University and industrial welding laboratories develop weld settings on short seams in thin sheet. They need an enclosed gantry laser welding cell that repeats a path, adds filler wire and argon, and lets people stand beside it without laser eyewear. Staff and students load it by hand and want to watch the weld. Every run makes fume and spatter. Laser source, chiller and controls stand beside the cell.

The usual work is a butt seam between two strips of 62 × 370 × 3 mm; small samples and wide plates also come. The welding head is supplied: 50 mm square, with four M6 threads 34 × 82 mm apart and two 4 mm dowel holes in its back. Its focus lies 182 mm below the lower threads.

The maker is a small machine builder with lathes, mills, saws, routers, printers, sheet-metal and welding shops. Suppliers cast, mould, forge, extrude, coat and sell standard parts.

| Target | Value |
|---|---|
| Volume | 12 a year |
| Focus reach, across × deep × high | at least 450 × 500 × 250 mm |
| Speed, level / upright | at least 250 / 120 mm/s |
| Load at the welding head | 8 kg, or 80 N downward |
| Focus shift under 80 N | at most 0.2 mm |
| Load on the table | 1,500 N |
| Widest plate that lies flat | 950 mm |
| Floor space, doors shut or fully open | 2.3 × 1.7 m |
| Height | 2.6 m |
| Mass | 700 kg |
| Supplies | 230 V, 1,500 W; argon at 2 bar; extractor, 100 m³/h |
| Laser | 1,030 to 1,100 nm; guards to IEC 60825-4; fibre bends of 170 mm radius or more |
| Maker's cost, without laser and head | €35,000 |

The designer's answer:

**What the seam asks**

Welding forces are small. What matters is that the focus stays on a 3 mm butt joint while the head, wire and hoses pull on it. I therefore size the structure for stiffness and check strength afterwards. The load cases are 80 N on the head, 1,500 N in the middle of the table, and the ram hanging without power.

**Which part moves**

| Choice | Taken | Rejected, and why |
|---|---|---|
| Depth axis | bridge moves over a fixed table | moving table: it must drive 1,500 N of work (153 kg) plus its plate; the bridge always moves about 60 kg |
| Bridge drive | a screw on each side | one screw: 0.01 mm of play over guide blocks 130 mm apart becomes 0.09 mm at the far side, 1,200 mm away |
| Ram | behind the beam | in front: two stages, each 68 mm high, put the head at least 135 mm from the beam's middle, against 88 mm |
| Table | 20 mm aluminium, 74 kg | 100 mm granite: about 380 kg, which takes a 540 kg cell past 700 kg |
| Doors | fold back along the side walls | stopping at 90°: they stand out over 900 mm, and the cell is then 2.3 m deep |

The side supports stand 1,200 mm apart and leave 1,100 mm between them for the wide plate. The focus travels 500 mm across, 600 mm deep and 300 mm high.

**Getting the ram behind the beam**

The cross stage sits on the beam's front. Its carriage holds an arm that passes 4 mm under the beam, and a saddle rises from the arm behind it. The ram runs on the saddle, so the cross stage in front partly balances it.

The beam is a 110 × 50 × 8 mm aluminium box. 80 N at mid-span bends it by FL³/48EI = 80 × 1,200³ / (48 × 69,000 × 2.9 million) = 0.014 mm. The 88 mm offset also twists it, which adds about 0.025 mm at table height.

The U of arm and saddle is the softest link. The arm is 50 mm deep, and two 10 mm cheeks tie the saddle to it. I estimate that this U alone moves the focus by 0.09 mm under 80 N, still to be measured.

**Four stages from one section**

Two bridge stages, one cross stage and one ram stage make 48 a year. They share one extruded base section, size 15 rails, 16 mm ball screws, bearings and motor housing. This serves the cost limit. The section fills only about a fifth of a 100 × 50 mm bar, so milling from solid would turn the rest into chips.

| Axis | Needed | Available |
|---|---|---|
| Bridge | 60 kg × 2 m/s² = 120 N | 2 × 700 N |
| Cross | 30 kg × 2 m/s² = 60 N | 700 N |
| Ram | 25 kg × 9.81 × 5 mm / 2π = 0.20 N m | 0.64 N m; brake 1.3 N m |

The level axes have 400 W motors and a 10 mm lead. With a 5 mm lead, 250 mm/s would take 3,000 rpm, which is the motor's rated speed (400 W / 1.27 N m). The 10 mm lead gives 300 mm/s at 1,800 rpm. The ram has a 5 mm lead, so a 200 W motor gives the same thrust.

Peak thrust is 2,100 N. The nuts are rated at 10.8 kN or more. Thrust toward the motor reaches the motor housing's four M4 screws, at 525 N each.

**Keeping the light in and the fume out**

A frame of 40 mm steel tube carries 1.2 mm steel skins. Bought OD 6+ windows close the openings in the doors, the right wall and the roof. Each door has a foam light seal, two magnetic catches and a coded interlock. A strip on the left door covers the gap between the two.

The extractor's air enters through 21 holes of 25 mm in the deck: 100 m³/h through 10,300 mm² is 2.7 m/s. A folded hat over the holes lets air round it and blocks light. The fume hose is drawn parked at the back, under the roof; a holder that brings it to the seam isn't in the model yet. Stage covers and the head's air jet are there against spatter.

**Lines that follow the head**

Motor and switch cables of the cross stage and the ram run through energy chains, one on each axis. Fibre, gas, water, wire and camera lines hang from the roof behind the ram's sweep. A guide on the ram holds the fibre, and a shelf behind the head takes the pull of the others. The fibre enters far to the left, so that its loop stays wide.

**Holding the work**

Each strip rests against three pins. A steel bar with seven M8 screws presses it down, and a grooved copper bar backs the seam. The base is aluminium, so these screws, which turn at every load, run in steel wire inserts. The fixture is loaded on the bench and carried in by two bails. Small samples go under two toggle clamps on a separate plate.

**Materials and processes**

Twelve cells a year pay for no moulds or castings. Every made piece is cut from stock, apart from the stage extrusion, one printed box and a small circuit board.

| Pieces | Material | Process, and what it asks of the shape |
|---|---|---|
| Stand and cabin frames | steel S235 | sawn box section, welded; square cuts |
| Skins, doors, ledges, chain tray | steel S235 | laser-cut, folded where needed; inner bend radius equal to thickness |
| Stage bases | aluminium 6063 | extruded; underside and seats milled |
| Stage covers, chain brackets | aluminium 5052 | laser-cut, folded |
| Table, chain plate, yoke, clamp plate | aluminium 6061 | laser-cut; threads and dowel holes made afterwards |
| Soles, posts, girders, gussets, beam | aluminium 6061 | sawn bar or box; seats milled |
| Carriages, blocks, motor housings, arm, saddle, fixture base | aluminium 6061 | milled |
| Clamp bars | steel S235 | milled |
| Gas cup, nozzle tubes | copper, brass | turned |
| Switch board's box | PA12 | nylon powder printing |

Motors, rails, screws, bearings, couplings, chains, windows, lamp and safety switches are bought.

**Building and servicing it**

1. Weld and level the stand, then fit deck and table.
2. Set up the side supports with their stages.
3. Build the cross stage on the beam. Dowel the beam to the left foot only, and let the right foot find its place in its screws' play.
4. Fit arm, ram, saddle and cheeks.
5. Add chains, head, nozzles and fixture.
6. Lower the welded cabin frame over it, fit the skins and hang the doors.

Stage bases, soles and the fixture are each lined up by two dowels, one in a hole and one in a slot, so their pitch needs no close tolerance. Grease goes in through plugged ports in the stage walls. The ram's cover is split, so its upper part comes off with the saddle in place.

**Check against the brief**

| Target | Verdict |
|---|---|
| 12 a year | not shown: the processes need no moulds, but the shops' hours for each cell have to be worked out |
| Reach | met: 500 × 600 × 300 mm; 265 mm high over the fixture, where the lowest 35 mm are barred |
| Speed | met by calculation: 300 / 150 mm/s |
| 8 kg, 80 N | met for drive and brake: (25 × 9.81 + 80) N × 5 mm / 2π = 0.26 N m, against 0.64 and 1.3 N m; the strength of arm and saddle is still to be worked out |
| Focus shift 0.2 mm | to be tested; about 0.09 mm from arm and saddle and 0.03 mm from the beam, before girders, ram, guides and joints |
| Table 1,500 N | met for strength: 6.5 MPa across the full plate, 26 MPa if only a quarter of it helps, against a yield of about 240 MPa |
| Plate 950 mm wide | met: 1,100 mm are free between the soles. With the fixture off, plain dowels would still stand 10 mm proud of the table, and a plate over them would need packing. The fixture's two dowels therefore have a tapped end, and an M5 screw pulls them out of the table; the clamp plate comes off too |
| Floor space | met: 1.84 × 1.51 m shut, 2.01 m wide with the doors folded back |
| Height | met: 2.29 m over the roof glands, 2.47 m with the fibre bent at 170 mm above the roof |
| Mass | to be weighed; estimates run from 540 to 610 kg |
| Supplies | power, gas and air flow to be tested; the motors' ratings add up to 1,400 W, and with the 24 V supply's 120 W to 1,520 W before losses, so the drivers' power has to be limited |
| Laser guards, fibre bends | to be tested; the windows are bought certified, the whole cabin is not; its skins must be checked for the laser's power, which the buyer has yet to state |
| Cost | not costed; served by the shared stages, sawn frames and absence of moulds |

Weak spots:
- The table plate alone would sag at least 1.1 mm under 1,500 N at mid-span. A middle tube shares the load only where the plate touches down on it, so focus height is set with the work in place.
- The loaded fixture weighs about 14 kg. A steel base would add 13 kg and make it a lift for two, which someone would try alone and could get hurt, so the base is aluminium. Its flatness under the weld's heat has to be tested. One person would still have to lift the 14 kg half a metre into the cell. At that reach the NIOSH lifting equation allows at most 23 × 25 / 50 = 11.5 kg, so the fixture needs a slide or a hoist, which isn't drawn yet.
- Work in the clamp plate's corner needs the fixture taken out. The buyer must be asked whether that will do; if not, the plate must rise to the fixture's level.
- At the rear left the fibre's loop leans on the wall and can chafe; its roof entry or its guide must move until it hangs clear.

design.py (build123d, millimetres) builds the pieces and their assembly, and ends with product, the parts list, where each made piece names the folder of its shop programs. Its other words: bodies: what moves as one, the first standing still; joins: how the copies of a body hold; joints: a tree, each at 0 in the pose drawn; stops: copies that meet at the end of a range; loops: pins that close a linkage; couples: gears, screws, belts and cables; cables: drawn only; order: each copy with the way it comes from, and how far; show: about six seconds of the product at work; yearly: how many are made in a year; spec: the ratings, loads, sizes and flows of such a product; drives: what moves each axis; tools: tool points with their payload. Part 1 of 5:

FILE: design.py
"""Enclosed gantry welding cell: bridge (X, along y), saddle (Y, along x) and ram (Z) on covered ball-screw stages."""

import math
from contextlib import contextmanager, nullcontext
from functools import cache
from typing import NamedTuple

from build123d import *


UP, DOWN, RIGHT, LEFT, BACK, FRONT = (0, 0, 1), (0, 0, -1), (1, 0, 0), (-1, 0, 0), (0, 1, 0), (0, -1, 0)
CUT = Mode.SUBTRACT

# ---- Threads and screws (ISO 261, ISO 273; M12 x 1 and M20 x 1.5 are the sockets' fine threads)
G18 = 9.73  # G1/8, ISO 228
PITCH = {3: 0.5, 4: 0.7, 5: 0.8, 6: 1, 8: 1.25, 10: 1.5, 12: 1, 16: 2, 20: 1.5, G18: 0.907}
CLEARANCE = {3: 3.4, 4: 4.5, 5: 5.5, 6: 6.6, 8: 9, 10: 11}
COUNTERBORE = {4: 8, 5: 9.5, 6: 11, 8: 14, 10: 17.5}
CAP_HEAD = {3: (5.5, 2.5), 4: (7, 3), 5: (8.5, 4), 6: (10, 5), 8: (13, 6), 10: (16, 8)}  # across, key
SMALL_KEY = {3: 2, 4: 2.5, 5: 3, 6: 4}
DOWEL_D, DOWEL_L, SHORT_DOWEL_L, LARGE_DOWEL_D, LARGE_DOWEL_L, DOWEL_FIT = 4, 16, 12, 8, 20, 0.02  # ISO 2338
DOWELS = {"Dowel": (DOWEL_D, DOWEL_L), "Short dowel": (DOWEL_D, SHORT_DOWEL_L), "Large dowel": (LARGE_DOWEL_D, LARGE_DOWEL_L), "Pull-out dowel": (LARGE_DOWEL_D, LARGE_DOWEL_L)}
PULL_THREAD = (5, 8)  # size and depth, ISO 8735; the fixture's dowels come out of the table by it
DOWEL_TIGHT, DOWEL_SLIP = DOWEL_D - DOWEL_FIT, DOWEL_D + DOWEL_FIT
LARGE_TIGHT, LARGE_SLIP = LARGE_DOWEL_D - DOWEL_FIT, LARGE_DOWEL_D + DOWEL_FIT
SLOT_PLAY, SLOT_LEAD_IN = 2, 0.3  # a dowel's slot is so much longer than wide
TAPPING, TAPPING_PILOT = (4.2, 13), 3.3  # ISO 7049, for the thin walls of cabin and deck
LEAD_IN = 0.5

# ---- Stage: x runs from the motor end, z rises from the base's underside
STAGE_L = {"X": 880, "Y": 790, "Z": 850}
RANGE = {"X": (-140, 460), "Y": (-150, 350), "Z": (-245, 55)}
OVERTRAVEL, LIMIT_TRIP = 10, 3  # beyond the range: the least way to a buffer, and where a limit switch trips
LEAD, SCREW_RPM = {"X": 10, "Y": 10, "Z": 5}, 1800
STAGE_W, STAGE_WALL, STAGE_WALL_H = 100, 4, 50
FLOOR_Z, SEAT_Z, SHOULDER_Z, CHANNEL_W = 5, 8, 9.5, 39
WALL_GROOVE, WALL_GROOVES_Z = (2.5, 1), (14, 46)
LEAD_GROOVE, LEAD_GROOVE_Y = (2.4, 2.6), 7  # the far switches' leads are pressed into these, under the nut's way
GREASE_PORT, NIPPLE_X, NIPPLE_D = (400, 29), 25, 4  # a port in each wall; the carriage brings each funnel nipple (DIN 3405) before it
BASE_DOWEL_IN = SHORT_DOWEL_L - FLOOR_Z
AXIS_Z = 34
RAIL_Y, RAIL_W, RAIL_H, RAIL_PITCH = 28, 15, 15, 60  # size 15 profile rail
RAIL_START, RAIL_SHORT = {"X": 38, "Y": 38, "Z": 230}, 24
SHOULDER_Y = RAIL_Y + RAIL_W / 2
GUIDE_X, GUIDE_H, GUIDE_W, GUIDE_HOLES, GUIDE_STEEL = 65, 28, 34, 26, 39.4
MOUNT_START, MOUNT_PITCH, MOUNT_Y = 70, 120, 40.75
BLOCK_W, BLOCK_CROWN_W, BLOCK_SCREW_Y, BLOCK_SCREW_Z = 91, 59, 39.5, 41.5
TONGUE_W, TONGUE_Z = 2 * SHOULDER_Y - 0.1, SEAT_Z + 0.2
BEARING_BLOCK_T, END_BLOCK_T = 26, 18
FIXED_BEARING, FLOATING_BEARING, BEARING_W = (12, 28), (10, 26), 8  # 7001 and 6000
SPIGOT_L, SPIGOT_BORE, BEARING_RELIEF, FLOATING_DEPTH = 3, 24, 22, 15
SHIM = (20, 27.97, 0.5)  # DIN 988; its thickness is picked at assembly, so that the bell nips the outer rings
BEARINGS_X = SPIGOT_L + SHIM[2]
SCREW_SHOULDER = BEARINGS_X + 2 * BEARING_W
SCREW_D, SCREW_SHORT, JOURNAL_L, JOURNAL_THREAD, DRIVE_END = 16, 36, 36, 16, (10, 15)
SPACER_L, LOCK_NUT_L, COUPLING_X = 6, 8, -40
NUT_D, NUT_FLANGE, NUT_FLATS, NUT_PCD, NUT_X, NUT_L = 28, 48, 40, 38, -16, {10: 57, 5: 50}  # DIN 69051
NUT_HOUSING = (42, 40, 38)
NUT_SCREWS = [(x, y) for x in (6, 20) for y in (-16, 16)]
CARRIAGE_L, CARRIAGE_W, CARRIAGE_Z, DECK_Z = 192, 90, SEAT_Z + GUIDE_H, 47.5
HUMP_L, HUMP_W, HUMP_Z = 88, 54, 61
WING_W, WING_Z, WING_PITCH = 10, 68, 60
WING_Y = (CARRIAGE_W - WING_W) / 2
POCKET, POCKET_Z, TUNNEL_W, TUNNEL_Z = (70, 42, 5), AXIS_Z + NUT_HOUSING[2] / 2, 20, 44
FLANGE_WINDOW, FLANGE_WINDOW_X = (18, 36, 5), NUT_X - 5
TAB_Y, TAB_Z = -108, (51, 72)  # the cross carriage's tab leaves under the hood
COVER_W, COVER_T, COVER_Z, COVER_LIP, COVER_SCREW_Y = 66, 1.5, 64, 12, 20
HOOD_H, HOOD_T, HOOD_Z, HOOD_LIP, HOOD_SCREW_Z = 110, 2, 78, 40, 63
INDEX_PLATE, INDEX_PITCH = (152, 37, 1.5), 30
INDEX_AT = {"Y hood": (STAGE_L["Y"] / 2, -35.5), "Upper Z cover": (96, 0)}
BUFFER_L, BUFFER_AT = 10, (22, 42)
BUFFER_POST, BUFFER_POST_THREADS = (7, 70), (8, 10)  # across flats and long; stud and tap. It carries the buffer that ends the ram's rise
SWITCH, SWITCH_Y, SWITCH_SCREW_X = (28, 8, 5.5), 15, 9
SOCKET_AT = {axis: (x, -STAGE_W / 2, AXIS_Z) for axis, x in zip("XYZ", (30, 30, 150))}
MOTOR_SQUARE, MOTOR_PILOT, MOTOR_PCD, MOTOR_SHAFT = 60, 50, 70, (14, 30)  # 60 mm servo flange
MOTOR_L, BRAKE_L, ENCODER_L = {400: 110, 200: 80}, 36, 28
BELL_L, BELL_BORE, BELL_FLOOR, BELL_PCD, BELL_CORNER, PILOT_DEPTH = 66, 46, 6, 38, 3, 3.5
BELL_SPIGOT, NUT_SEAT, SPACER_BORE = FIXED_BEARING[1] - 0.04, NUT_D + 0.04, FIXED_BEARING[0] + 0.1

# ---- Stand and table
CELL_X, CELL_FRONT, CELL_BACK = 860, -600, 800
STAND_TUBE, LEG_Z, BRACE_Z, FOOT_PLATE_T = 60, 70, 180, 16
STAND_WALL, STAND_RAIL_WALL, BRACE_WALL, BEARER_WALL = 4, 5, 3, 8
TABLE_Z, TABLE_T, TABLE_W, TABLE_Y = 700, 20, 1320, (-485, 555)
DECK_T = 1.5
FLOOR_OF_CABIN = TABLE_Z - TABLE_T
STAND_Z = FLOOR_OF_CABIN - DECK_T
TABLE_SCREWS_Y = (-330, -110, 110, 380, 520)

# ---- Side supports and bridge
SIDE_X, SIDE_W, SOLE_T, SOLE_Y, GIRDER_T = 600, 100, 20, (TABLE_Y[0], 345), 30
POST_D, POST_Y, SOLE_SCREWS_Y = 50, (-460, 270), (-390, -205, -20, 165)
GUSSET_L, GUSSET_LAND, GUSSET_SLOPE = 55, 5, 30
X_STAGE_Z, X_STAGE_Y = 1128, 390
POST_H = X_STAGE_Z - GIRDER_T - TABLE_Z - SOLE_T
BRIDGE_Y, FOOT_T = -215, 12  # the middle of the X carriages
FOOT_Z = X_STAGE_Z + WING_Z
FOOT_X, FOOT_Y = {-1: (-775, -400), 1: (415, 675)}, {-1: (-335, -145), 1: (-335, -171)}
BEAM_L, BEAM_H, BEAM_D, BEAM_WALL, BEAM_FRONT = 1350, 110, 50, 8, -255
BEAM_SKIM = 1  # milled off the tube's front and underside
BEAM_Y, BEAM_Z = BEAM_FRONT - BEAM_SKIM + BEAM_D / 2, FOOT_Z + FOOT_T - BEAM_SKIM + BEAM_H / 2
BEAM_SCREWS_X, BEAM_DOWELS_X = (490, 545, 600, 655), (-628, -517)
Y_STAGE_X = -380

# ---- Saddle and ram
RAM_X, Z_STAGE_TOP, SADDLE_Z = -88, 1880, 1290
SADDLE_W, SADDLE_T, SADDLE_TOP, ARM_T = 104, 16, 1466, 50
SADDLE_FRONT = BEAM_FRONT + BEAM_D + 3
ARM_Z, ARM_FRONT = BEAM_Z + TAB_Y, BEAM_FRONT - TAB_Z[0]
SADDLE_H = SADDLE_TOP - ARM_Z - ARM_T
SADDLE_POCKET, SADDLE_POCKETS_Z = (52, 62, 8), (128, 198)
ARM_POCKET, ARM_POCKET_Y, ARM_POCKET_DEPTH = (52, 66, 10), 63, 38
CHEEK_T, CHEEK_FRONT, CHEEK_D, CHEEK_Z = 10, 20, 46, (40, 90, 200)  # from the arm's front and underside; it is deepest between the first two heights
Z_STAGE_BACK = SADDLE_FRONT + SADDLE_T + WING_Z
HEAD_SQUARE, HEAD_X, FOCUS_Z = 50, 108, 945  # the head stands to the right of the ram, its back flush with the ram's
BEAM_AXIS_Y = Z_STAGE_BACK - HEAD_SQUARE / 2
MOUNT_T, MOUNT_Z, MOUNT_EAR_Z, MOUNT_CORNER = 16, (125, 500), (168, 278), 10  # from the focus
HEAD_SCREW_X, HEAD_SCREWS_Z = 17, (182, 264)
NOZZLE_LEAN, NOZZLE_CLAMP_AT, NOZZLE_TUBE_AT, NOZZLE_D = 35, 115, (62, 135), 12
YOKE_T, YOKE_SCREWS_Z, SWIVEL = 8, (225, 255), (37, 24, 24)
CUP_D, CUP_L, CUP_SOCKET, CUP_BORE, CUP_TAPER, CUP_THROAT, CUP_NECK = 24, 40, 10, 14, (18, 15), 8, 25
MANIFOLD_D, MANIFOLD_T, MANIFOLD_SCREWS, MANIFOLD_BEVEL, MANIFOLD_FLAT = 64, 28, 19, 4, 1.5
SHELF_X, SHELF_Y, SHELF_Z, SHELF_DROP = (-70, 80), (110, 160), 480, 38  # the hose bracket, from the focus
SHELF_ROOT_X, SHELF_SCREWS_X, GRIPS_Z, WIRE_GRIP_Y = (-145, -60), (-130, -90), 457, 136
GRIPS_X = {"gas": -54, "air": -35, "camera": 17, "upper water": 35, "lower water": 53}
FIBRE_BEND, FIBRE_ARCH, FIBRE_TURN = 190, 200, 45  # it bears a radius of 170; it arches from its plug to a guide behind the ram, so far and so many degrees to the left

# ---- Energy chains
LINK_W, LINK_BACK = 58, 0.3  # the links bend back by so many degrees
END_L, END_BOLT = 62, (45, 17)
BRACKET_T, ANCHOR_T = 3, 5
X_CHAIN_X, TRAY_T, TRAY_W, TRAY_H, TRAY_Y = -770, 2, 72, 22, (-520, 70)
Y_CHAIN_Y, Z_CHAIN_X, Z_PLATE_T = -292, RAM_X - 95, 6
BRACKET_Z = (1370, 1475, 1682)  # foot, knee and top of the saddle's chain bracket
TYPE_PLATE, TYPE_PLATE_Z = (76, 36, 1), 1424

# ---- Fixture and clamp plate
FIXTURE_AT, FIXTURE_L, FIXTURE_W, FIXTURE_H, FIXTURE_SOLE = (-100, -82), 415, 190, 32, (212, 8)
FIXTURE_SCREW_X, FIXTURE_DOWEL_Y = 26, 155  # its screws stand at the ends, clear of work and bars
STOP_PIN_Y, END_PIN_X, STOP_PIN_PROUD = 132.5, 50, 2.5  # under the clamp bars
BACKING, BACKING_PLAY, ROOT_GROOVE = (30, 8), 0.2, (6, 2)
COUPON, SEAM_GAP = (62, 370, 3), 0.2
BAR_X, BAR_W, BAR_L, BAR_T, BAR_HEEL, BAR_NOSE, BAR_SCREW_X, BAR_PITCH = 37, 58, 385, 15, 12, 5, 73, 53
BAIL_D, BAIL_SPAN, BAIL_OUT, BAIL_R, BAIL_IN, BAIL_Z = 8, 130, 50, 16, 15, 18
BAIL_HOLE, BAIL_SCREW_L = CLEARANCE[BAIL_D], 12
BAIL_HOLE_Z = BAIL_Z - (BAIL_HOLE - BAIL_D) / 2  # the set screws press the legs against the tops of their holes
CLAMP_PLATE_AT, CLAMP_PLATE, CLAMP_NOTCH = (38, -236), (320, 310, 8), (137, 186)
TOGGLES, TOGGLE_HOLES = (((50, 151), 90), ((177, 258), 180)), (26, 22)
SAMPLE, SAMPLE_AT = (90, 145, 3), (58, 95)

# ---- Cabin
TUBE, TUBE_WALL, ROOF_Z, HEADER_Z, SKIN_T = 40, 2, 2260, 1970, 1.2
PANE_T, PANE_LAP, PANE_PLAY, WINDOW_RIM, WINDOW_T, WINDOW_SCREW, WINDOW_PITCH = 5, 14, 1.5, 31, 9, 24, 400
WINDOW_HOLE, WINDOW_WASHER = 6, (4.3, 12, 1.6)  # wide holes take up a bought frame's pitch error, under DIN 7349 washers
STILE_Y, STILES_X, WALL_RAILS_Z, BACK_RAIL_Z = 555, (-470, 130), (1372, 2035), 1085
CABIN_H, CABIN_Y, CABIN_D = ROOF_Z - FLOOR_OF_CABIN, (CELL_FRONT + CELL_BACK) / 2, CELL_BACK - CELL_FRONT
CABIN_Z = FLOOR_OF_CABIN + CABIN_H / 2
POST_SCREWS, SIDE_SCREWS, LONG_SCREWS = (-670, 0, 670), (-300, 300), (-550, 0, 550)
SIDE_BOLTS, LONG_BOLTS = (-500, 500), (-700, 700)
SIDE_WINDOW, ROOF_WINDOW = (-15, 1480, 1000, 1000), (0, -160, 1500, 680)  # centre, size
LEDGE_Y, LEDGE_Z, LEDGE_T, LEDGE_L, LEDGE_FOOT = 580, 1030, 1.5, 815, 22
HOSE_AT, HOSE_D, EYE_AT = (65, 645), 36, (215, 645)
HOSE_END, HOSE_HOLDER, HOSE_HOLDER_Z = (HOSE_AT[0] + 85, HOSE_AT[1], 2005), (116, 40, 32), 2080
GLANDS_AT, FIBRE_AT = [(x, 560) for x in (-155, *range(-330, -500, -40))], (-700, 480)  # behind all that the ram sweeps; the fibre enters far to its left, so that its loop stays wide
INLET_AT, INLET_D, INLET_PITCH, INLET_COUNT = (320, 670), 25, 30, (7, 3)  # the extractor's air comes in through the deck, inside the right ledge
INLET_BAFFLE, INLET_SCREWS_Y = (230, 130, 30), (-45, 45)
ROOF_BEARER = (250, 20)  # y, height
BOX_WALL = 2.5
GROMMETS = {  # hole, wall, bore; the last four are slit, go on round their line and grip it
    "Port grommet": (40, LEDGE_T, 32), "Hose grommet": (50, LEDGE_T, 40), "Deck grommet": (50, DECK_T, 40), "Cable grommet": (12, DECK_T, 8),
    "Fibre grommet": (50, SKIN_T, 9), "Fibre grip": (20, BRACKET_T, 9), "Hose grip": (12, BRACKET_T, 6), "Lead grip": (10, BOX_WALL, 5),
}
PLUG_PLATE, PLUG_PLATE_AT, EARTH_STUD = (240, 130, 5), (-600, 870), (-90, -38)
EARTH_WAY, STAND_EARTH_X, POST_EARTH, DOOR_EARTH = (PLUG_PLATE_AT[0] - EARTH_STUD[0], 700), -440, 8, (12, -65)
LAMP, LAMP_AT = (1150, 80, 76), (85, 2150)
INTERLOCK_X, INTERLOCK_Y, INTERLOCK_Z = 92, -513, 1897
DOOR_W, DOOR_H, DOOR_T, DOOR_Z, DOOR_WINDOW = 832, 1260, 2, 1335, (620, 1000)
DOOR_TUBE, DOOR_GAP, DOOR_SEAL, HANDLE_IN = (30, 20), 3, (8, 4), 60  # the seal is squeezed to the gap
DOOR_RIM, DOOR_FLAT_H = DOOR_T + DOOR_TUBE[1], DOOR_H - 4 * DOOR_T
DOOR_STRIP, FASCIA_SCREW_Z, CATCH_X = (40, DOOR_FLAT_H, DOOR_GAP), 10, 160
SMALL_TAPPING, SMALL_PILOT = (2.9, 9.5), 2.3
DOOR_OPEN, DOOR_STOP, DOOR_STOP_Z = 255, (30, 60, 3), 708  # degrees, as drawn; the stop on the wall: across, long, rounding
HINGE_X, HINGE_Y, HINGE_Z, HINGE_T, HINGE_EYE, HINGE_PIN, HINGE_WASHER = 885, -625, (-460, 460), 8, 24, (10, 20), (10.5, 20, 2)
STOP_AT, STOP_CABLE_AT = (730, STAND_Z - STAND_TUBE / 2), (540, 700, 590)
BOARD, BOARD_HOLES, BOARD_LIFT, BOARD_X, BOX = (90, 56, 1.6), (82, 48), 5, -480, (104, 72, 28)


# ======== Features that many pieces share


class Holes(NamedTuple):
    """A row of a piece's hole table: kind is tap, clear, cone (countersunk), ream or plain; way points out of the face."""

    kind: str
    size: float
    points: list
    way: tuple
    depth: float
    blind: bool = False
    sink: float = 0
    runout: float = 1  # of the drill, beyond the reamer

    @property
    def drill(self):
        if self.kind == "tap":
            return round(self.size - PITCH[self.size] + 0.001, 1)
        return {"ream": round(self.size - 0.14, 1), "plain": self.size}.get(self.kind) or CLEARANCE[self.size]

    @property
    def drilled(self):
        """Depth of the drill's full diameter."""
        return self.depth + self.blind * {"tap": 3 * PITCH.get(self.size, 0), "ream": self.runout}.get(self.kind, 0)

    def section(self):
        """Radius and depth, from the mouth inward."""
        r, end = self.drill / 2, self.depth + 0.1 * (not self.blind)
        if self.kind == "tap":
            steps = [(self.size / 2, 0), (self.size / 2, end)]
        elif self.kind == "ream":
            steps = [(self.size / 2 + 0.3, 0), (self.size / 2, 0.3), (self.size / 2, end)]
        elif self.kind == "cone":
            steps = [(1.12 * self.size, 0), (r, 1.12 * self.size - r), (r, end)]
        elif self.sink:
            steps = [(COUNTERBORE[self.size] / 2, 0), (COUNTERBORE[self.size] / 2, self.sink), (r, self.sink), (r, end)]
        else:
            steps = [(r, 0), (r, end)]
        if self.blind and self.drilled > end:
            steps += [(r, end), (r, self.drilled)]
        return [(0, 0), *steps, (0, steps[-1][1] + 0.6 * r * self.blind)]


def facing(point, way):
    return Plane(origin=tuple(point), z_dir=tuple(way)).location


def drill(table):
    """Cuts a hole table into the piece that is being built."""
    for holes in table.values():
        outline = Wire.make_polygon([(r, 0, -depth) for r, depth in holes.section()])
        tool = Solid.revolve(Face(outline), 360, Axis.Z)
        add([tool.moved(facing(p, holes.way)) for p in holes.points], mode=CUT)


class DowelSlot(NamedTuple):
    """Takes the second of two dowels: it holds across their line, and is free along it; way points out of the face that the dowel enters."""

    width: float
    point: tuple
    way: tuple
    along: tuple
    depth: float

    @property
    def mouth(self):
        return Plane(self.point, self.along, self.way)


def cut_slot(slot):
    """Cuts a dowel's slot and its lead-in into the piece that is being built."""
    with BuildSketch(slot.mouth) as outline:
        SlotCenterToCenter(SLOT_PLAY, slot.width)
    extrude(outline.sketch, -slot.depth, mode=CUT)
    with BuildSketch(slot.mouth) as lead_in:
        SlotCenterToCenter(SLOT_PLAY, slot.width + 2 * SLOT_LEAD_IN)
    extrude(lead_in.sketch, -SLOT_LEAD_IN, taper=45, mode=CUT)


def block(x, y, z, mode=Mode.ADD):
    """A box between limits; one number is a width about 0."""
    limits = [sorted(v) if isinstance(v, tuple) else (-v / 2, v / 2) for v in (x, y, z)]
    with Locations(tuple((a + b) / 2 for a, b in limits)):
        Box(*(b - a for a, b in limits), mode=mode)


def rod(d, start, way, length, mode=Mode.ADD):
    with Locations(facing(start, way)):
        Cylinder(d / 2, length, align=(Align.CENTER, Align.CENTER, Align.MIN), mode=mode)


def hexagon(flats, start, way, length, mode=Mode.ADD):
    with BuildSketch(Plane(origin=start, z_dir=way)) as sketch:
        RegularPolygon(flats / 2, 6, major_radius=False)
    extrude(sketch.sketch, length, mode=mode)


def turned(outline, axis=Axis.Z, at=(0, 0, 0), mode=Mode.ADD):
    """Revolves (radius, height) points."""
    points = [(r, 0, h) if axis.direction.Z else (h, r, 0) for r, h in outline]
    add(Solid.revolve(Face(Wire.make_polygon(points)), 360, axis).moved(Pos(at)), mode=mode)


def folded(plane, middle, thickness):
    """A sheet's section about its middle line; each bend has one thickness as its inner radius."""
    with BuildSketch(plane) as sketch:
        with BuildLine() as line:
            FilletPolyline(*middle, radius=1.5 * thickness)
        trace(line.edges(), thickness)
    return sketch.sketch


def grid(xs, ys, zs):
    rows = [v if isinstance(v, (tuple, list, range)) else (v,) for v in (xs, ys, zs)]
    return [(x, y, z) for x in rows[0] for y in rows[1] for z in rows[2]]


def both(v, about=0):
    return (about - v, about + v)


def row(pitch, count, about=0):
    return [about + pitch * (k - (count - 1) / 2) for k in range(count)]


def corners(pcd):
    return both(pcd / 2 * math.cos(math.pi / 4))


def make_tube(length, width, height, wall, holes):
    """Box section along x."""
    with BuildPart() as tube:
        with BuildSketch(Plane.YZ):
            RectangleRounded(width, height, wall)
            Rectangle(width - 2 * wall, height - 2 * wall, mode=CUT)
        extrude(amount=length / 2, both=True)
        drill(holes)
    return tube.part


# ======== The stages

STAGE_PLANE = {
    "X": Plane((-SIDE_X, X_STAGE_Y, X_STAGE_Z), FRONT, UP),
    "Y": Plane((Y_STAGE_X, BEAM_FRONT, BEAM_Z), RIGHT, FRONT),
    "Z": Plane((RAM_X, Z_STAGE_BACK, Z_STAGE_TOP), DOWN, FRONT),
}
CARRIAGE_AT = {"X": X_STAGE_Y - BRIDGE_Y, "Y": RAM_X - Y_STAGE_X, "Z": Z_STAGE_TOP - SADDLE_Z}
SENSE = {"X": -1, "Y": 1, "Z": 1}  # which way the carriage runs on its base when the axis counts up
BLOCK_SCREWS_X = {"bearing": (7, BEARING_BLOCK_T - 7), "end": (END_BLOCK_T / 2,)}
RAM_STOP_X = CARRIAGE_AT["Z"] + RANGE["Z"][0] - CARRIAGE_L / 2 - OVERTRAVEL - BUFFER_L - BEARING_BLOCK_T  # an empty bearing block is the ram's lower stop


def rail_length(axis):
    return STAGE_L[axis] - RAIL_START[axis] - RAIL_SHORT


def rail_holes(axis):
    points = grid(row(RAIL_PITCH, (rail_length(axis) - 12) // RAIL_PITCH + 1), 0, RAIL_H)
    return Holes("clear", 4, points, UP, RAIL_H, sink=5.3)


def mount_stations(axis):
    return list(range(MOUNT_START, STAGE_L[axis] - 50, MOUNT_PITCH))


def switch_places(axis):
    """Both limits and home; each sees the steel of an outer guide block. The ram homes upward, away from the work."""
    near, far = sorted(CARRIAGE_AT[axis] + SENSE[axis] * end for end in RANGE[axis])
    beyond = round(GUIDE_X + GUIDE_STEEL / 2 + LIMIT_TRIP)
    return [(near - beyond, SWITCH_Y), (far + beyond, SWITCH_Y), (far + GUIDE_X if axis == "Z" else near - GUIDE_X, -SWITCH_Y)]


def dowel_stations(axis):
    stations = mount_stations(axis)
    return stations[-3 if axis == "Z" else 0], stations[-1]


def base_slot(axis):
    """The dowel nearer the motor fixes the base; the far one only lines it up."""
    return DowelSlot(DOWEL_SLIP, (dowel_stations(axis)[1], 0, 0), DOWN, RIGHT, FLOOR_Z)


def base_holes(axis):
    length = STAGE_L[axis]
    rail_x = [RAIL_START[axis] + rail_length(axis) / 2 + p[0] for p in rail_holes(axis).points]
    block_x = [*BLOCK_SCREWS_X["bearing"], length - END_BLOCK_T / 2, *[RAM_STOP_X + x for x in BLOCK_SCREWS_X["bearing"] if axis == "Z"]]
    return {
        "rails": Holes("tap", 4, grid(rail_x, both(RAIL_Y), SEAT_Z), UP, SEAT_Z),
        "mount": Holes("clear", 5, grid(mount_stations(axis), both(MOUNT_Y), SHOULDER_Z), UP, SHOULDER_Z, sink=3),
        "blocks": Holes("tap", 5, grid(block_x, both(BLOCK_SCREW_Y), 0), DOWN, SHOULDER_Z),
        "dowels": Holes("ream", DOWEL_SLIP, grid(dowel_stations(axis)[0], 0, FLOOR_Z), UP, FLOOR_Z),
        "switches": Holes("tap", 3, [(at, y, 0) for x, y in switch_places(axis) for at in both(SWITCH_SCREW_X, x)], DOWN, FLOOR_Z),
        "socket": Holes("tap", 12, [SOCKET_AT[axis]], FRONT, STAGE_WALL),
        "near port": Holes("tap", 12, [(GREASE_PORT[0], -STAGE_W / 2, GREASE_PORT[1])], FRONT, STAGE_WALL),
        "far port": Holes("tap", 12, [(GREASE_PORT[0], STAGE_W / 2, GREASE_PORT[1])], BACK, STAGE_WALL),
    }


def base_section(stock=0):
    """stock: what the mill takes off the underside, the rails' seats and the shoulders that the blocks stand on."""
    outer, inner, seat, shoulder = STAGE_W / 2, STAGE_W / 2 - STAGE_WALL, SEAT_Z + stock, SHOULDER_Z + stock
    grooves = [p for z in WALL_GROOVES_Z for low, high in [both(WALL_GROOVE[0] / 2, z)]
               for p in ((outer, low), (outer - WALL_GROOVE[1], low), (outer - WALL_GROOVE[1], high), (outer, high))]
    (near, far), sunk = both(LEAD_GROOVE[0] / 2, LEAD_GROOVE_Y), FLOOR_Z - LEAD_GROOVE[1]
    half = [(outer, -stock), *grooves, (outer, STAGE_WALL_H), (inner, STAGE_WALL_H), (inner, shoulder), (SHOULDER_Y, shoulder),
            (SHOULDER_Y, seat), (CHANNEL_W / 2, seat), (CHANNEL_W / 2, FLOOR_Z), (far, FLOOR_Z), (far, sunk), (near, sunk), (near, FLOOR_Z)]
    return half + [(-y, z) for y, z in reversed(half)]


def make_stage_base(axis):
    with BuildPart() as base:
        with BuildSketch(Plane.YZ):
            Polygon(*base_section(), align=None)
        extrude(amount=STAGE_L[axis])
        drill(base_holes(axis))
        cut_slot(base_slot(axis))
    return base.part


def block_top(hooded):
    return HOOD_Z - HOOD_T if hooded else COVER_Z - COVER_T


def block_holes(kind, hooded):
    t = BEARING_BLOCK_T if kind == "bearing" else END_BLOCK_T
    top = block_top(hooded)
    shoulder = top if hooded else STAGE_WALL_H
    table = {
        "base": Holes("clear", 5, grid(BLOCK_SCREWS_X[kind], both(BLOCK_SCREW_Y), shoulder), UP, shoulder - SHOULDER_Z, sink=shoulder - BLOCK_SCREW_Z),
        "cover": Holes("tap", 4, grid(t / 2 if hooded else BLOCK_SCREWS_X[kind], both(COVER_SCREW_Y), top), UP, 8, True),
        "buffer": Holes("tap", 4, [(t if kind == "bearing" else 0, *BUFFER_AT)], RIGHT if kind == "bearing" else LEFT, 9.5, True),
    }
    if hooded:
        table["hood"] = Holes("tap", 4, [(t / 2, HOOD_H / 2, HOOD_SCREW_Z)], BACK, 7.1, True)
    if kind == "bearing":
        table["bell"] = Holes("tap", 4, [(0, y, AXIS_Z + z) for y in corners(BELL_PCD) for z in corners(BELL_PCD)], LEFT, 9.5, True)
    elif not hooded:
        table["manifold"] = Holes("tap", 5, grid(t, 0, both(MANIFOLD_SCREWS, AXIS_Z)), RIGHT, 10, True)
    return table


def block_blank(hooded):
    """A block's outline before its steps are cut; under the hood one corner clears the bend."""
    half, top = (HOOD_H if hooded else BLOCK_W) / 2, block_top(hooded)
    corner = [(half, top - 2), (half - 2, top)] if hooded else [(half, top)]
    return [(-half, TONGUE_Z), (half, TONGUE_Z), *corner, (-half, top)]


def make_block(kind, hooded):
    """The bearing block at the motor end, or the end block with the floating bearing."""
    t = BEARING_BLOCK_T if kind == "bearing" else END_BLOCK_T
    with BuildPart() as part:
        with BuildSketch(Plane.YZ):
            Polygon(*block_blank(hooded), align=None)
        extrude(amount=t)
        for side in (-1, 1):
            block((0, t), (side * TONGUE_W / 2, side * HOOD_H), (0, SHOULDER_Z), CUT)  # the tongue locates it between the rails' shoulders
            if hooded:
                block((0, t), (side * BLOCK_W / 2, side * HOOD_H), (0, STAGE_WALL_H + 0.5), CUT)
            else:
                block((0, t), (side * BLOCK_CROWN_W / 2, side * HOOD_H), (STAGE_WALL_H, HOOD_Z), CUT)
        r, depth = (FIXED_BEARING[1] / 2, SCREW_SHOULDER) if kind == "bearing" else (FLOATING_BEARING[1] / 2, FLOATING_DEPTH)
        turned([(0, 0), (r + LEAD_IN, 0), (r, LEAD_IN), (r, depth), (0, depth)], Axis.X, (0, 0, AXIS_Z), CUT)  # H7
        if kind == "bearing":
            rod(BEARING_RELIEF, (0, 0, AXIS_Z), RIGHT, t, CUT)
        drill(block_holes(kind, hooded))
    return part.part


BELL_HOLES = {
    "block": Holes("clear", 4, grid(-BELL_FLOOR, corners(BELL_PCD), corners(BELL_PCD)), LEFT, BELL_FLOOR),
    "motor": Holes("tap", 5, grid(-BELL_L, corners(MOTOR_PCD), corners(MOTOR_PCD)), LEFT, 10, True),
    "keys": Holes("plain", 8, grid(both(14, COUPLING_X), MOTOR_SQUARE / 2, 11), BACK, 14),  # in line with the coupling's clamp screws
}


def motor_square(plane):
    with BuildSketch(plane) as sketch:
        Rectangle(MOTOR_SQUARE, MOTOR_SQUARE)
        chamfer(sketch.vertices(), BELL_CORNER)
    return sketch.sketch


def make_motor_bell():
    """Carries the motor; its spigot clamps the outer rings of the fixed bearings, through the shim."""
    with BuildPart() as bell:
        extrude(motor_square(Plane.YZ), -BELL_L)
        r = BELL_SPIGOT / 2
        turned([(0, 0), (r, 0), (r, SPIGOT_L - 0.3), (r - 0.3, SPIGOT_L), (0, SPIGOT_L)], Axis.X)
        r = MOTOR_PILOT / 2
        turned([(0, -BELL_L), (r + LEAD_IN, -BELL_L), (r, LEAD_IN - BELL_L), (r, PILOT_DEPTH - BELL_L), (BELL_BORE / 2, PILOT_DEPTH - BELL_L),
                (BELL_BORE / 2, -BELL_FLOOR), (SPIGOT_BORE / 2, -BELL_FLOOR), (SPIGOT_BORE / 2, SPIGOT_L), (0, SPIGOT_L)], Axis.X, mode=CUT)
        drill(BELL_HOLES)
    return bell.part


def make_bearing_spacer():
    with BuildPart() as spacer:
        with BuildSketch():
            Circle(SCREW_D / 2)
            Circle(SPACER_BORE / 2, mode=CUT)
        extrude(amount=SPACER_L)
    return spacer.part


NUT_HOUSING_HOLES = {
    "nut": Holes("tap", 5, grid(NUT_X, corners(NUT_PCD), corners(NUT_PCD)), LEFT, 11.5, True),
    "carriage": Holes("tap", 5, [(x, y, NUT_HOUSING[2] / 2) for x, y in NUT_SCREWS], UP, 9, True),
}


def make_nut_housing():
    length, width, height = NUT_HOUSING
    with BuildPart() as housing:
        with BuildSketch(Plane.YZ.offset(NUT_X)):
            Rectangle(width, height)
        extrude(amount=length)
        r = NUT_SEAT / 2
        turned([(0, 0), (r + LEAD_IN, 0), (r, LEAD_IN), (r, length), (0, length)], Axis.X, (NUT_X, 0, 0), CUT)
        drill(NUT_HOUSING_HOLES)
    return housing.part


TAB_SCREWS_X, TAB_DOWELS_X, ARM_ROWS = (-34, -12, 12, 34), both(23), both(13, ARM_T / 2)


def carriage_holes(cross):
    top = TAB_Z[1] if cross else HUMP_Z
    xs = [x + dx for x in both(GUIDE_X) for dx in both(GUIDE_HOLES / 2)]
    ys = [y + dy for y in both(RAIL_Y) for dy in both(GUIDE_HOLES / 2)]
    table = {
        "guides": Holes("clear", 4, grid(xs, ys, DECK_Z), UP, DECK_Z - CARRIAGE_Z),
        "nut": Holes("clear", 5, [(x, y, top) for x, y in NUT_SCREWS], UP, top - POCKET_Z, sink=10.2 if cross else 5.2),  # their play lets the nut find the screw's line
    }
    if cross:
        table["arm"] = Holes("clear", 6, grid(TAB_SCREWS_X, [TAB_Y + y for y in ARM_ROWS], top), UP, top - TAB_Z[0], sink=6.5)
        table["dowels"] = Holes("ream", DOWEL_SLIP, grid(TAB_DOWELS_X, TAB_Y + ARM_T / 2, TAB_Z[0]), DOWN, 9, True)
    else:
        table["wings"] = Holes("tap", 5, grid(both(WING_PITCH / 2), both(WING_Y), WING_Z), UP, 11, True)
        table["dowels"] = Holes("ream", DOWEL_TIGHT, grid(0, both(WING_Y), WING_Z), UP, DOWEL_L / 2, True)
    return table


def make_carriage(cross):
    """With two wings that rise beside the cover, or, on the cross slide, with a tab for the arm."""
    with BuildPart() as carriage:
        with BuildSketch(Plane.XY.offset(CARRIAGE_Z)):
            Rectangle(CARRIAGE_L, CARRIAGE_W)
        extrude(amount=DECK_Z - CARRIAGE_Z)
        if cross:
            block(HUMP_L, CARRIAGE_W, (DECK_Z, TAB_Z[1]))
            block(HUMP_L, (TAB_Y, 0), TAB_Z)
        else:
            block(HUMP_L, HUMP_W, (DECK_Z, HUMP_Z))
            for y in both(WING_Y):
                block(HUMP_L, both(WING_W / 2, y), (DECK_Z, WING_Z))
        block(CARRIAGE_L, TUNNEL_W, (CARRIAGE_Z, TUNNEL_Z), CUT)
        with BuildSketch(Plane.XY.offset(CARRIAGE_Z)):
            RectangleRounded(*POCKET)
        extrude(amount=POCKET_Z - CARRIAGE_Z, mode=CUT)
        with BuildSketch(Plane.XY.offset(POCKET_Z)):
            with Locations((FLANGE_WINDOW_X, 0)):
                RectangleRounded(*FLANGE_WINDOW)
        extrude(amount=TAB_Z[1] - POCKET_Z, mode=CUT)
        drill(carriage_holes(cross))
    return carriage.part


COVER_SEAM = both(0.25, RAM_STOP_X + BEARING_BLOCK_T / 2)  # parted over the ram's stop, so that it comes off with the saddle in place
COVERS = {  # axis, ends, screws
    "X cover": ("X", (0, STAGE_L["X"]), (BLOCK_SCREWS_X["bearing"][0], STAGE_L["X"] - END_BLOCK_T / 2)),
    "Y hood": ("Y", (0, STAGE_L["Y"]), (BEARING_BLOCK_T / 2, STAGE_L["Y"] - END_BLOCK_T / 2)),
    "Upper Z cover": ("Z", (0, COVER_SEAM[0]), [x + BLOCK_SCREWS_X["bearing"][0] for x in (0, RAM_STOP_X)]),
    "Lower Z cover": ("Z", (COVER_SEAM[1], STAGE_L["Z"]), (RAM_STOP_X + BLOCK_SCREWS_X["bearing"][1], STAGE_L["Z"] - END_BLOCK_T / 2)),
}


def cover_holes(name):
    axis, _, xs = COVERS[name]
    top, t = (HOOD_Z, HOOD_T) if axis == "Y" else (COVER_Z, COVER_T)
    table = {"blocks": Holes("clear", 4, grid(xs, both(COVER_SCREW_Y), top), UP, t)}
    if axis == "Y":
        table["lip"] = Holes("clear", 4, grid(xs, HOOD_H / 2 + t, HOOD_SCREW_Z), BACK, t)
    if name in INDEX_AT:
        table["index"] = Holes("clear", 3, grid(row(INDEX_PITCH, 4, INDEX_AT[name][0]), INDEX_AT[name][1], top), UP, t)
    return table


def make_cover(name):
    (start, end), y, z = COVERS[name][1], (COVER_W - COVER_T) / 2, COVER_Z - COVER_T / 2
    with BuildPart() as cover:
        extrude(folded(Plane.YZ.offset(start), [(-y, COVER_Z - COVER_LIP), (-y, z), (y, z), (y, COVER_Z - COVER_LIP)], COVER_T), end - start, dir=RIGHT)
        drill(cover_holes(name))
    return cover.part


def make_hood():
    y, z = (HOOD_H + HOOD_T) / 2, HOOD_Z - HOOD_T / 2
    with BuildPart() as hood:
        extrude(folded(Plane.YZ, [(-HOOD_H / 2, z), (y, z), (y, HOOD_Z - HOOD_LIP)], HOOD_T), STAGE_L["Y"], dir=RIGHT)
        drill(cover_holes("Y hood"))
    return hood.part


INDEX_HOLES = {"cover": Holes("clear", 3, grid(row(INDEX_PITCH, 4), 0, INDEX_PLATE[2]), UP, INDEX_PLATE[2])}


def make_index_plate():
    with BuildPart() as plate:
        with BuildSketch():
            RectangleRounded(*INDEX_PLATE[:2], 2)
        extrude(amount=INDEX_PLATE[2])
        drill(INDEX_HOLES)
    return plate.part


# ======== Bought parts of the stages


def rail_section(play):
    w, n, h = RAIL_W / 2 + play, 5.5 + play, RAIL_H
    half = [(w, -play), (w, 0.45 * h), (n, 0.58 * h), (n, 0.68 * h), (w, 0.8 * h), (w, 0.95 * h + play), (w - 0.05 * h, h + play)]
    with BuildSketch(Plane.YZ) as sketch:
        Polygon(*half, *[(-y, z) for y, z in reversed(half)], align=None)
    return sketch.sketch


def make_rail(axis):
    with BuildPart() as rail:
        extrude(rail_section(0), rail_length(axis) / 2, both=True)
        with Locations(*rail_holes(axis).points):
            CounterBoreHole(2.25, 3.75, rail_holes(axis).sink)
    return rail.part


GUIDE_TAPS = grid(both(GUIDE_HOLES / 2), both(GUIDE_HOLES / 2), GUIDE_H)


def funnel_nipple(point, way):
    """A flush grease nipple; its ball shuts it."""
    with Locations(facing(point, -Vector(way))):
        Cone(NIPPLE_D / 2, NIPPLE_D / 4, NIPPLE_D / 2, align=(Align.CENTER, Align.CENTER, Align.MIN), mode=CUT)


@cache
def make_guide_block():
    with BuildPart() as guide:
        block(GUIDE_STEEL, GUIDE_W, (4.3, GUIDE_H))
        block(61.4, GUIDE_W - 1, (4.3, GUIDE_H - 1.2))  # end caps with wipers
        extrude(rail_section(0.15), 35, both=True, mode=CUT)
        for point in GUIDE_TAPS:
            rod(4, point, DOWN, 5, CUT)
        for x, side, z in grid(both(NIPPLE_X), (-1, 1), GREASE_PORT[1] - SEAT_Z):
            funnel_nipple((x, side * (GUIDE_W - 1) / 2, z), (0, side, 0))
    return guide.part


def make_ball_screw(axis):
    """Along x from the shoulder on the fixed bearings; the ball thread is plain."""
    length, r, j, k = STAGE_L[axis] - SCREW_SHORT, SCREW_D / 2, FIXED_BEARING[0] / 2, FLOATING_BEARING[0] / 2
    end, groove = -JOURNAL_L - DRIVE_END[1], length + BEARING_W
    with BuildPart() as screw:
        turned([(0, end), (DRIVE_END[0] / 2 - 0.5, end), (DRIVE_END[0] / 2, end + 0.5), (DRIVE_END[0] / 2, -JOURNAL_L), (j, -JOURNAL_L), (j, 0), (r - 0.8, 0), (r, 0.8),
                (r, length - 0.8), (r - 0.8, length), (k, length), (k, groove), (k - 0.2, groove), (k - 0.2, groove + 1.1), (k, groove + 1.1),
                (k, length + 10.5), (k - 0.5, length + 11), (0, length + 11)], Axis.X)
    return screw.part


NUT_HOLES = Holes("clear", 5, grid(-10, corners(NUT_PCD), corners(NUT_PCD)), LEFT, 10)


def make_ball_nut(axis):
    body = NUT_L[LEAD[axis]] - NUT_HOLES.depth
    with BuildPart() as nut:
        rod(NUT_FLANGE, (0, 0, 0), LEFT, NUT_HOLES.depth)
        block(NUT_FLANGE, NUT_FLATS, NUT_FLANGE, Mode.INTERSECT)
        turned([(0, 0), (NUT_D / 2, 0), (NUT_D / 2, body - 0.8), (NUT_D / 2 - 0.8, body), (0, body)], Axis.X)
        rod(SCREW_D + 0.4, (body, 0, 0), LEFT, 2 * body, CUT)
        funnel_nipple((-NUT_HOLES.depth / 2, NUT_FLATS / 2, GREASE_PORT[1] - AXIS_Z), BACK)
        drill({"used": NUT_HOLES, "spare": NUT_HOLES._replace(points=grid(-10, 0, both(NUT_PCD / 2)))})
    return nut.part


def make_ring(bearing, outer):
    bore, outside = bearing
    split = bore + 0.32 * (outside - bore)
    a, b = (split / 2 + 0.3, outside / 2) if outer else (bore / 2, split / 2)
    with BuildPart() as ring:
        turned([(a, 0), (b - 0.3 * outer, 0), (b, 0.3), (b, BEARING_W - 0.3), (b - 0.3 * outer, BEARING_W), (a, BEARING_W)])
    return ring.part


def make_lock_nut():
    with BuildPart() as nut:
        hexagon(17, (0, 0, 0), UP, LOCK_NUT_L - 1)
        rod(SCREW_D, (0, 0, 0), UP, LOCK_NUT_L)
        Hole(FIXED_BEARING[0] / 2)
    return nut.part


def make_circlip():
    with BuildPart() as clip:
        with BuildSketch():
            with Locations((0, 0.36)):
                Circle(6.24)
            with Locations((0, -5.4)):
                Rectangle(8.4, 4)
            Circle(4.8, mode=CUT)
            with Locations((0, -6)):
                Rectangle(2.4, 6, mode=CUT)
        extrude(amount=1)
    return clip.part


def make_coupling():
    folds = [p for x in range(-8, 8, 4) for p in ((12, x), (15.5, x + 1), (15.5, x + 2), (12, x + 3))]
    with BuildPart() as coupling:
        turned([(MOTOR_SHAFT[0] / 2, -20), (16, -20), (16, -8), *folds, (12, 8), (16, 8), (16, 20), (DRIVE_END[0] / 2, 20), (DRIVE_END[0] / 2, 8),
                (11, 8), (11, -8), (MOTOR_SHAFT[0] / 2, -8)], Axis.X)
        for side in (-1, 1):
            block((side * 9, side * 20), 1.5, (0, 16), CUT)  # slit of the clamp hub
    return coupling.part


def make_buffer():
    with BuildPart() as buffer:
        turned([(0, -8), (2, -8), (2, 0), (5, 0), (5, BUFFER_L - 2), (3.5, BUFFER_L), (0, BUFFER_L)])
    return buffer.part


def make_buffer_post():
    (flats, length), (stud, tap) = BUFFER_POST, BUFFER_POST_THREADS
    with BuildPart() as post:
        hexagon(flats, (0, 0, 0), UP, length)
        rod(4, (0, 0, 0), DOWN, stud)
        rod(4, (0, 0, length), DOWN, tap, CUT)
    return post.part


SWITCH_HOLES = Holes("cone", 3, grid(both(SWITCH_SCREW_X), 0, SWITCH[2]), UP, SWITCH[2])


def make_limit_switch():
    """Its sensing face lies over the origin, 1.8 under the guide blocks."""
    with BuildPart() as switch:
        block(SWITCH[0], SWITCH[1], (0, SWITCH[2]))
        drill({"screws": SWITCH_HOLES})
    return switch.part


def make_socket(thread):
    """Panel socket: M12 for signals (IEC 61076-2-101), M23 on an M20 thread for motor power."""
    barrel = 12 if thread == 12 else 23
    with BuildPart() as socket:
        rod(thread, (0, 0, 0), DOWN, STAGE_WALL)
        hexagon(thread + 4, (0, 0, 0), UP, 4)
        rod(barrel, (0, 0, 4), UP, 10)
        rod(barrel - 4, (0, 0, 14), DOWN, 6, CUT)
        block(1.5, (barrel / 2 - 3, barrel / 2 - 1), (8, 14))  # key
    return socket.part


def make_port_plug():
    with BuildPart() as plug:
        turned([(0, -STAGE_WALL), (6, -STAGE_WALL), (6, 0), (7.5, 0), (7.5, 1), (6.5, 1.5), (0, 1.5)])
        hexagon(5, (0, 0, 1.5), DOWN, 3.5, CUT)
    return plug.part


def make_sensor_plug():
    with BuildPart() as plug:
        turned([(6, 0), (7.5, 0), (7.5, 12), (6.5, 13), (6.5, 24), (4, 32), (0, 32), (0, 8), (6, 8)])
    return plug.part


MOTOR_HOLES = Holes("clear", 5, grid(-8, corners(MOTOR_PCD), corners(MOTOR_PCD)), LEFT, 8)
PLUG_RISE = MOTOR_SQUARE / 2 + 20


def motor_body(start, length):
    """The motor's square body, its corners fluted for the flange screws."""
    with BuildSketch(Plane.YZ.offset(start)) as sketch:
        Rectangle(MOTOR_SQUARE, MOTOR_SQUARE)
        with Locations(*[(1.1 * y, 1.1 * z) for _, y, z in MOTOR_HOLES.points]):
            Circle(9, mode=CUT)
    extrude(sketch.sketch, -length)


def motor_plug(x):
    block(both(9, x), (MOTOR_SQUARE / 2, MOTOR_SQUARE / 2 + 7), 20)
    rod(14, (x, MOTOR_SQUARE / 2, 0), BACK, PLUG_RISE - MOTOR_SQUARE / 2)


def motor_length(watts):
    return MOTOR_L[watts] + BRAKE_L * (watts == 200)


def make_motor_case(watts):
    length = MOTOR_L[watts]
    with BuildPart() as case:
        extrude(motor_square(Plane.YZ), -MOTOR_HOLES.depth)
        motor_body(-MOTOR_HOLES.depth, length - MOTOR_HOLES.depth)
        rod(MOTOR_PILOT - 0.02, (0, 0, 0), RIGHT, 3)
        motor_plug(16 - length)
        rod(50, (-14, 0, 0), LEFT, length - 26, CUT)
        rod(MOTOR_SHAFT[0] + 0.1, (3, 0, 0), LEFT, length + 3, CUT)
        drill({"flange": MOTOR_HOLES})
    return case.part


def make_stator(watts):
    with BuildPart() as stator:
        with BuildSketch(Plane.YZ.offset(-14)):
            Circle(25)
            Circle(14.5, mode=CUT)
        extrude(amount=26 - MOTOR_L[watts])
    return stator.part


def make_rotor(watts):
    with BuildPart() as rotor:
        rod(MOTOR_SHAFT[0], (MOTOR_SHAFT[1], 0, 0), LEFT, MOTOR_SHAFT[1] + motor_length(watts) + 10)
        rod(28, (-14.2, 0, 0), LEFT, MOTOR_L[watts] - 26.4)  # magnets
        rod(36, (-motor_length(watts) - 10, 0, 0), LEFT, 2)  # code disc
        if watts == 200:
            rod(42, (-MOTOR_L[watts] - 6, 0, 0), LEFT, 4)  # brake disc
    return rotor.part


def make_brake():
    with BuildPart() as brake:
        motor_body(-MOTOR_L[200], BRAKE_L)
        rod(44, (-MOTOR_L[200] - 5.8, 0, 0), LEFT, 4.4, CUT)
        rod(MOTOR_SHAFT[0] + 1, (-MOTOR_L[200], 0, 0), LEFT, BRAKE_L, CUT)
    return brake.part

def make_encoder(watts):
    start = -motor_length(watts)
    with BuildPart() as encoder:
        motor_body(start, ENCODER_L)
        motor_plug(start - ENCODER_L / 2)
        rod(46, (start, 0, 0), LEFT, ENCODER_L - 4, CUT)
        block((start - 15, start - 13), 47, 20)  # reading board
    return encoder.part


# ======== Energy chains


class Link(NamedTuple):
    """A series of chain; its stops meet at the radius."""

    pitch: float
    height: float
    radius: float
    pieces: tuple  # link, fixed end, moving end

    @property
    def bend(self):
        return math.degrees(2 * math.asin(self.pitch / 2 / self.radius))

    @property
    def end_height(self):
        return self.height + 2


class Chain(NamedTuple):
    """plane: at the fixed pin, x along the fixed run, z toward the other run. radius: half the way between the runs. end: x of the moving pin."""

    plane: Plane
    radius: float
    links: int
    end: float
    sense: int
    link: Link


SMALL_LINK = Link(46, 35, 88, ("Chain link", "Fixed chain end", "Moving chain end"))
LARGE_LINK = Link(90, 50, 165, ("X chain link", "Fixed X chain end", "Moving X chain end"))
X_CHAIN_R, Y_CHAIN_R, Z_CHAIN_R, X_CHAIN_Y = 172, 130, 115, -10
Z_CHAIN_Y = Z_STAGE_BACK + Z_PLATE_T + SMALL_LINK.end_height / 2 - 2 * Z_CHAIN_R
CHAINS = {
    "X": Chain(Plane((X_CHAIN_X, X_CHAIN_Y, FLOOR_OF_CABIN + TRAY_T + LARGE_LINK.end_height / 2), FRONT, UP), X_CHAIN_R, 10, X_CHAIN_Y - BRIDGE_Y, -1, LARGE_LINK),
    "Y": Chain(Plane((-400, Y_CHAIN_Y, BEAM_Z + BEAM_H / 2 + ANCHOR_T + SMALL_LINK.end_height / 2), RIGHT, UP), Y_CHAIN_R, 24, 370, 1, SMALL_LINK),
    "Z": Chain(Plane((Z_CHAIN_X, Z_CHAIN_Y, 1668), UP, BACK), Z_CHAIN_R, 13, 97, 1, SMALL_LINK),
}


def chain_pins(axis, travel=0):
    """Where the pins lie on the track (run, half circle, run) with the axis moved by travel."""
    chain = CHAINS[axis]
    end, arc, pitch = chain.end + chain.sense * travel, math.pi * chain.radius, chain.link.pitch
    centre = (chain.links * pitch - arc + end) / 2

    def track(s):
        turn = min(max(s - centre, 0), arc) / chain.radius
        return Vector(min(s, centre) + chain.radius * math.sin(turn) - max(s - centre - arc, 0), 0, chain.radius * (1 - math.cos(turn)))

    for _ in range(4):
        pins, s = [Vector()], 0
        for _ in range(chain.links):
            s += pitch
            for _ in range(3):
                s += pitch - (track(s) - pins[-1]).length
            pins.append(track(s))
        centre += (end - pins[-1].X) / 2
    return pins


def chain_headings(pins):
    return [math.degrees(math.atan2(abs(b.Z - a.Z), b.X - a.X)) for a, b in zip(pins, pins[1:])]


def chain_bends(axis, travel=0):
    headings = chain_headings(chain_pins(axis, travel))
    return [b - a for a, b in zip([0, *headings], headings)]


def chain_ends(axis):
    """Frames of the fixed and the moving end bracket."""
    chain = CHAINS[axis]
    return chain.plane.location, chain.plane.location * Location((chain.end, 0, 2 * chain.radius), (0, 180, 0))


def end_bolts(axis, moving, side):
    """Where an end bracket's two bolts meet its outer (-1) or inner (1) face."""
    frame = chain_ends(axis)[moving]
    return [(frame * Pos(END_BOLT[0] * (1 if moving else -1), y, side * CHAINS[axis].link.end_height / 2)).position for y in both(END_BOLT[1])]


def peg_cheek(link, length):
    """The inner cheek, round about the pin at the origin, with its peg."""
    with BuildSketch(Plane.XZ.offset(LINK_W / 2 - 6.2)) as cheek:
        Circle(link.height / 2)
        Rectangle(length, link.height, align=(Align.MIN, Align.CENTER))
    extrude(cheek.sketch, 3)
    rod(10, (0, 3.2 - LINK_W / 2, 0), FRONT, 3.2)
    block((link.height / 2 + 0.3, length), (-LINK_W / 2, 4 - LINK_W / 2), link.height)


def eye_cheek(link, start, pin):
    """The outer cheek with its eye; its slanted end faces stop the next link straight and bent."""
    r = link.height / 2
    reach = [pin + (r + 0.3) / math.cos(math.radians(a)) - r * math.tan(math.radians(a)) - 0.1 for a in (LINK_BACK, link.bend)]
    with BuildSketch(Plane.XZ.offset(LINK_W / 2 - 3)) as cheek:
        Polygon((start, -r), (reach[0], -r), (reach[0], 0), (reach[1], r), (start, r), align=None)
        with Locations((pin, 0)):
            Circle(5.1, mode=CUT)
    extrude(cheek.sketch, 3)


def make_chain_link(link):
    r = link.height / 2
    gap = r + 0.3
    with BuildPart() as part:
        peg_cheek(link, link.pitch - gap)
        eye_cheek(link, gap, link.pitch)
        mirror(about=Plane.XZ)
        for side, start in ((-1, r - 11.5), (1, r - 7.5)):
            block((start, link.pitch - gap), LINK_W - 10, (side * r, side * (r - 3)))  # crossbars
    return part.part


def end_holes(link, moving, side):
    return Holes("clear", 5, grid(END_BOLT[0] * (1 if moving else -1), both(END_BOLT[1]), side * link.end_height / 2), (0, 0, side), link.end_height)


def make_chain_end(link, moving):
    """The fixed bracket has eyes, the moving one pegs; both lock against their link, so that the runs can't fold outward."""
    way = 1 if moving else -1
    with BuildPart() as end:
        peg_cheek(link, END_L) if moving else eye_cheek(link, -END_L, 0)
        mirror(about=Plane.XZ)
        block((way * END_L / 2, way * END_L), LINK_W, link.end_height)
        block((way * END_L / 2, way * END_L), 2 * END_BOLT[1] - 8, link.end_height - 8, CUT)
        drill({"bolts": end_holes(link, moving, 1)})
    return end.part


# ======== Side supports and bridge; y is the cell's

POST_SCREWS_X, GUSSET_SCREWS_X, GUSSET_SCREW_Z = both(25), (both(30), both(10)), 12
GUSSET_AT = [(POST_Y[0] + POST_D / 2, 1), (POST_Y[1] - POST_D / 2, -1)]
POST_DOWELS_X, SOLE_DOWELS_Y, LARGE_IN = both(40), (SOLE_SCREWS_Y[0], SOLE_SCREWS_Y[-1]), LARGE_DOWEL_L / 2
SOLE_HOLES = {
    "table": Holes("clear", 10, grid(both(35), SOLE_SCREWS_Y, SOLE_T), UP, SOLE_T),
    "table dowels": Holes("ream", LARGE_SLIP, grid(0, SOLE_DOWELS_Y[1], 0), DOWN, SOLE_T),
    "keys": Holes("plain", COUNTERBORE[8], grid(0, [y for y in TABLE_SCREWS_Y if y < SOLE_Y[1]], SOLE_T), UP, SOLE_T),  # over the table's levelling screws
    "posts": Holes("clear", 10, grid(POST_SCREWS_X, POST_Y, 0), DOWN, SOLE_T, sink=10.5),
    "post dowels": Holes("ream", LARGE_TIGHT, grid(POST_DOWELS_X, POST_Y, SOLE_T), UP, LARGE_IN, True),
}
SOLE_SLOT = DowelSlot(LARGE_SLIP, (0, SOLE_DOWELS_Y[0], 0), DOWN, BACK, LARGE_IN + 1)
POST_HOLES = {
    "sole": Holes("tap", 10, grid(POST_SCREWS_X, 0, 0), DOWN, 23, True),
    "sole dowels": Holes("ream", LARGE_SLIP, grid(POST_DOWELS_X, 0, 0), DOWN, LARGE_IN + 1, True, runout=0),
    "girder": Holes("tap", 10, grid(POST_SCREWS_X, 0, POST_H), UP, 23, True),
    "girder dowels": Holes("ream", LARGE_TIGHT, grid(POST_DOWELS_X, 0, POST_H), UP, LARGE_IN, True, runout=0),
    "gusset": Holes("clear", 6, grid(GUSSET_SCREWS_X[1], -POST_D / 2, POST_H - GUSSET_SCREW_Z), FRONT, POST_D, sink=7),
}
GIRDER_HOLES = {
    "stage": Holes("tap", 5, grid(both(MOUNT_Y), [X_STAGE_Y - x for x in mount_stations("X")], 0), UP, 11, True),
    "stage dowels": Holes("ream", DOWEL_TIGHT, grid(0, [X_STAGE_Y - x for x in dowel_stations("X")], 0), UP, BASE_DOWEL_IN, True),
    "posts": Holes("clear", 10, grid(POST_SCREWS_X, POST_Y, 0), UP, GIRDER_T, sink=10.5),
    "post dowels": Holes("ream", LARGE_SLIP, grid(POST_DOWELS_X, POST_Y, -GIRDER_T), DOWN, LARGE_IN + 1, True),
    "gussets": Holes("clear", 6, grid(GUSSET_SCREWS_X[0], [y + 12 * way for y, way in GUSSET_AT], 0), UP, GIRDER_T, sink=7),
}
GUSSET_HOLES = {
    "girder": Holes("tap", 6, grid(GUSSET_SCREWS_X[0], 12, 0), UP, 14, True),
    "post": Holes("tap", 6, grid(GUSSET_SCREWS_X[1], 0, -GUSSET_SCREW_Z), FRONT, 14, True),
}
GUSSET_H = GUSSET_LAND + GUSSET_L * math.tan(math.radians(GUSSET_SLOPE))
GIRDER_Y = (X_STAGE_Y - STAGE_L["X"], X_STAGE_Y)


def make_sole():
    with BuildPart() as sole:
        block(SIDE_W, SOLE_Y, (0, SOLE_T))
        drill(SOLE_HOLES)
        cut_slot(SOLE_SLOT)
    return sole.part


def make_post():
    with BuildPart() as post:
        with BuildSketch():
            Rectangle(SIDE_W, POST_D)
        extrude(amount=POST_H)
        drill(POST_HOLES)
    return post.part


def make_girder():
    with BuildPart() as girder:
        block(SIDE_W, GIRDER_Y, (-GIRDER_T, 0))
        drill(GIRDER_HOLES)
    return girder.part


def make_gusset():
    with BuildPart() as gusset:
        with BuildSketch(Plane.YZ):
            Polygon((0, 0), (0, -GUSSET_H), (GUSSET_L, -GUSSET_LAND), (GUSSET_L, 0), align=None)
        extrude(amount=SIDE_W / 2, both=True)
        drill(GUSSET_HOLES)
    return gusset.part


HANGER_X, HANGER_Y, HANGER_W = -722, end_bolts("X", True, -1)[0].Y, 42
HANGER_SCREWS = (HANGER_X + 26, both(11, HANGER_Y))
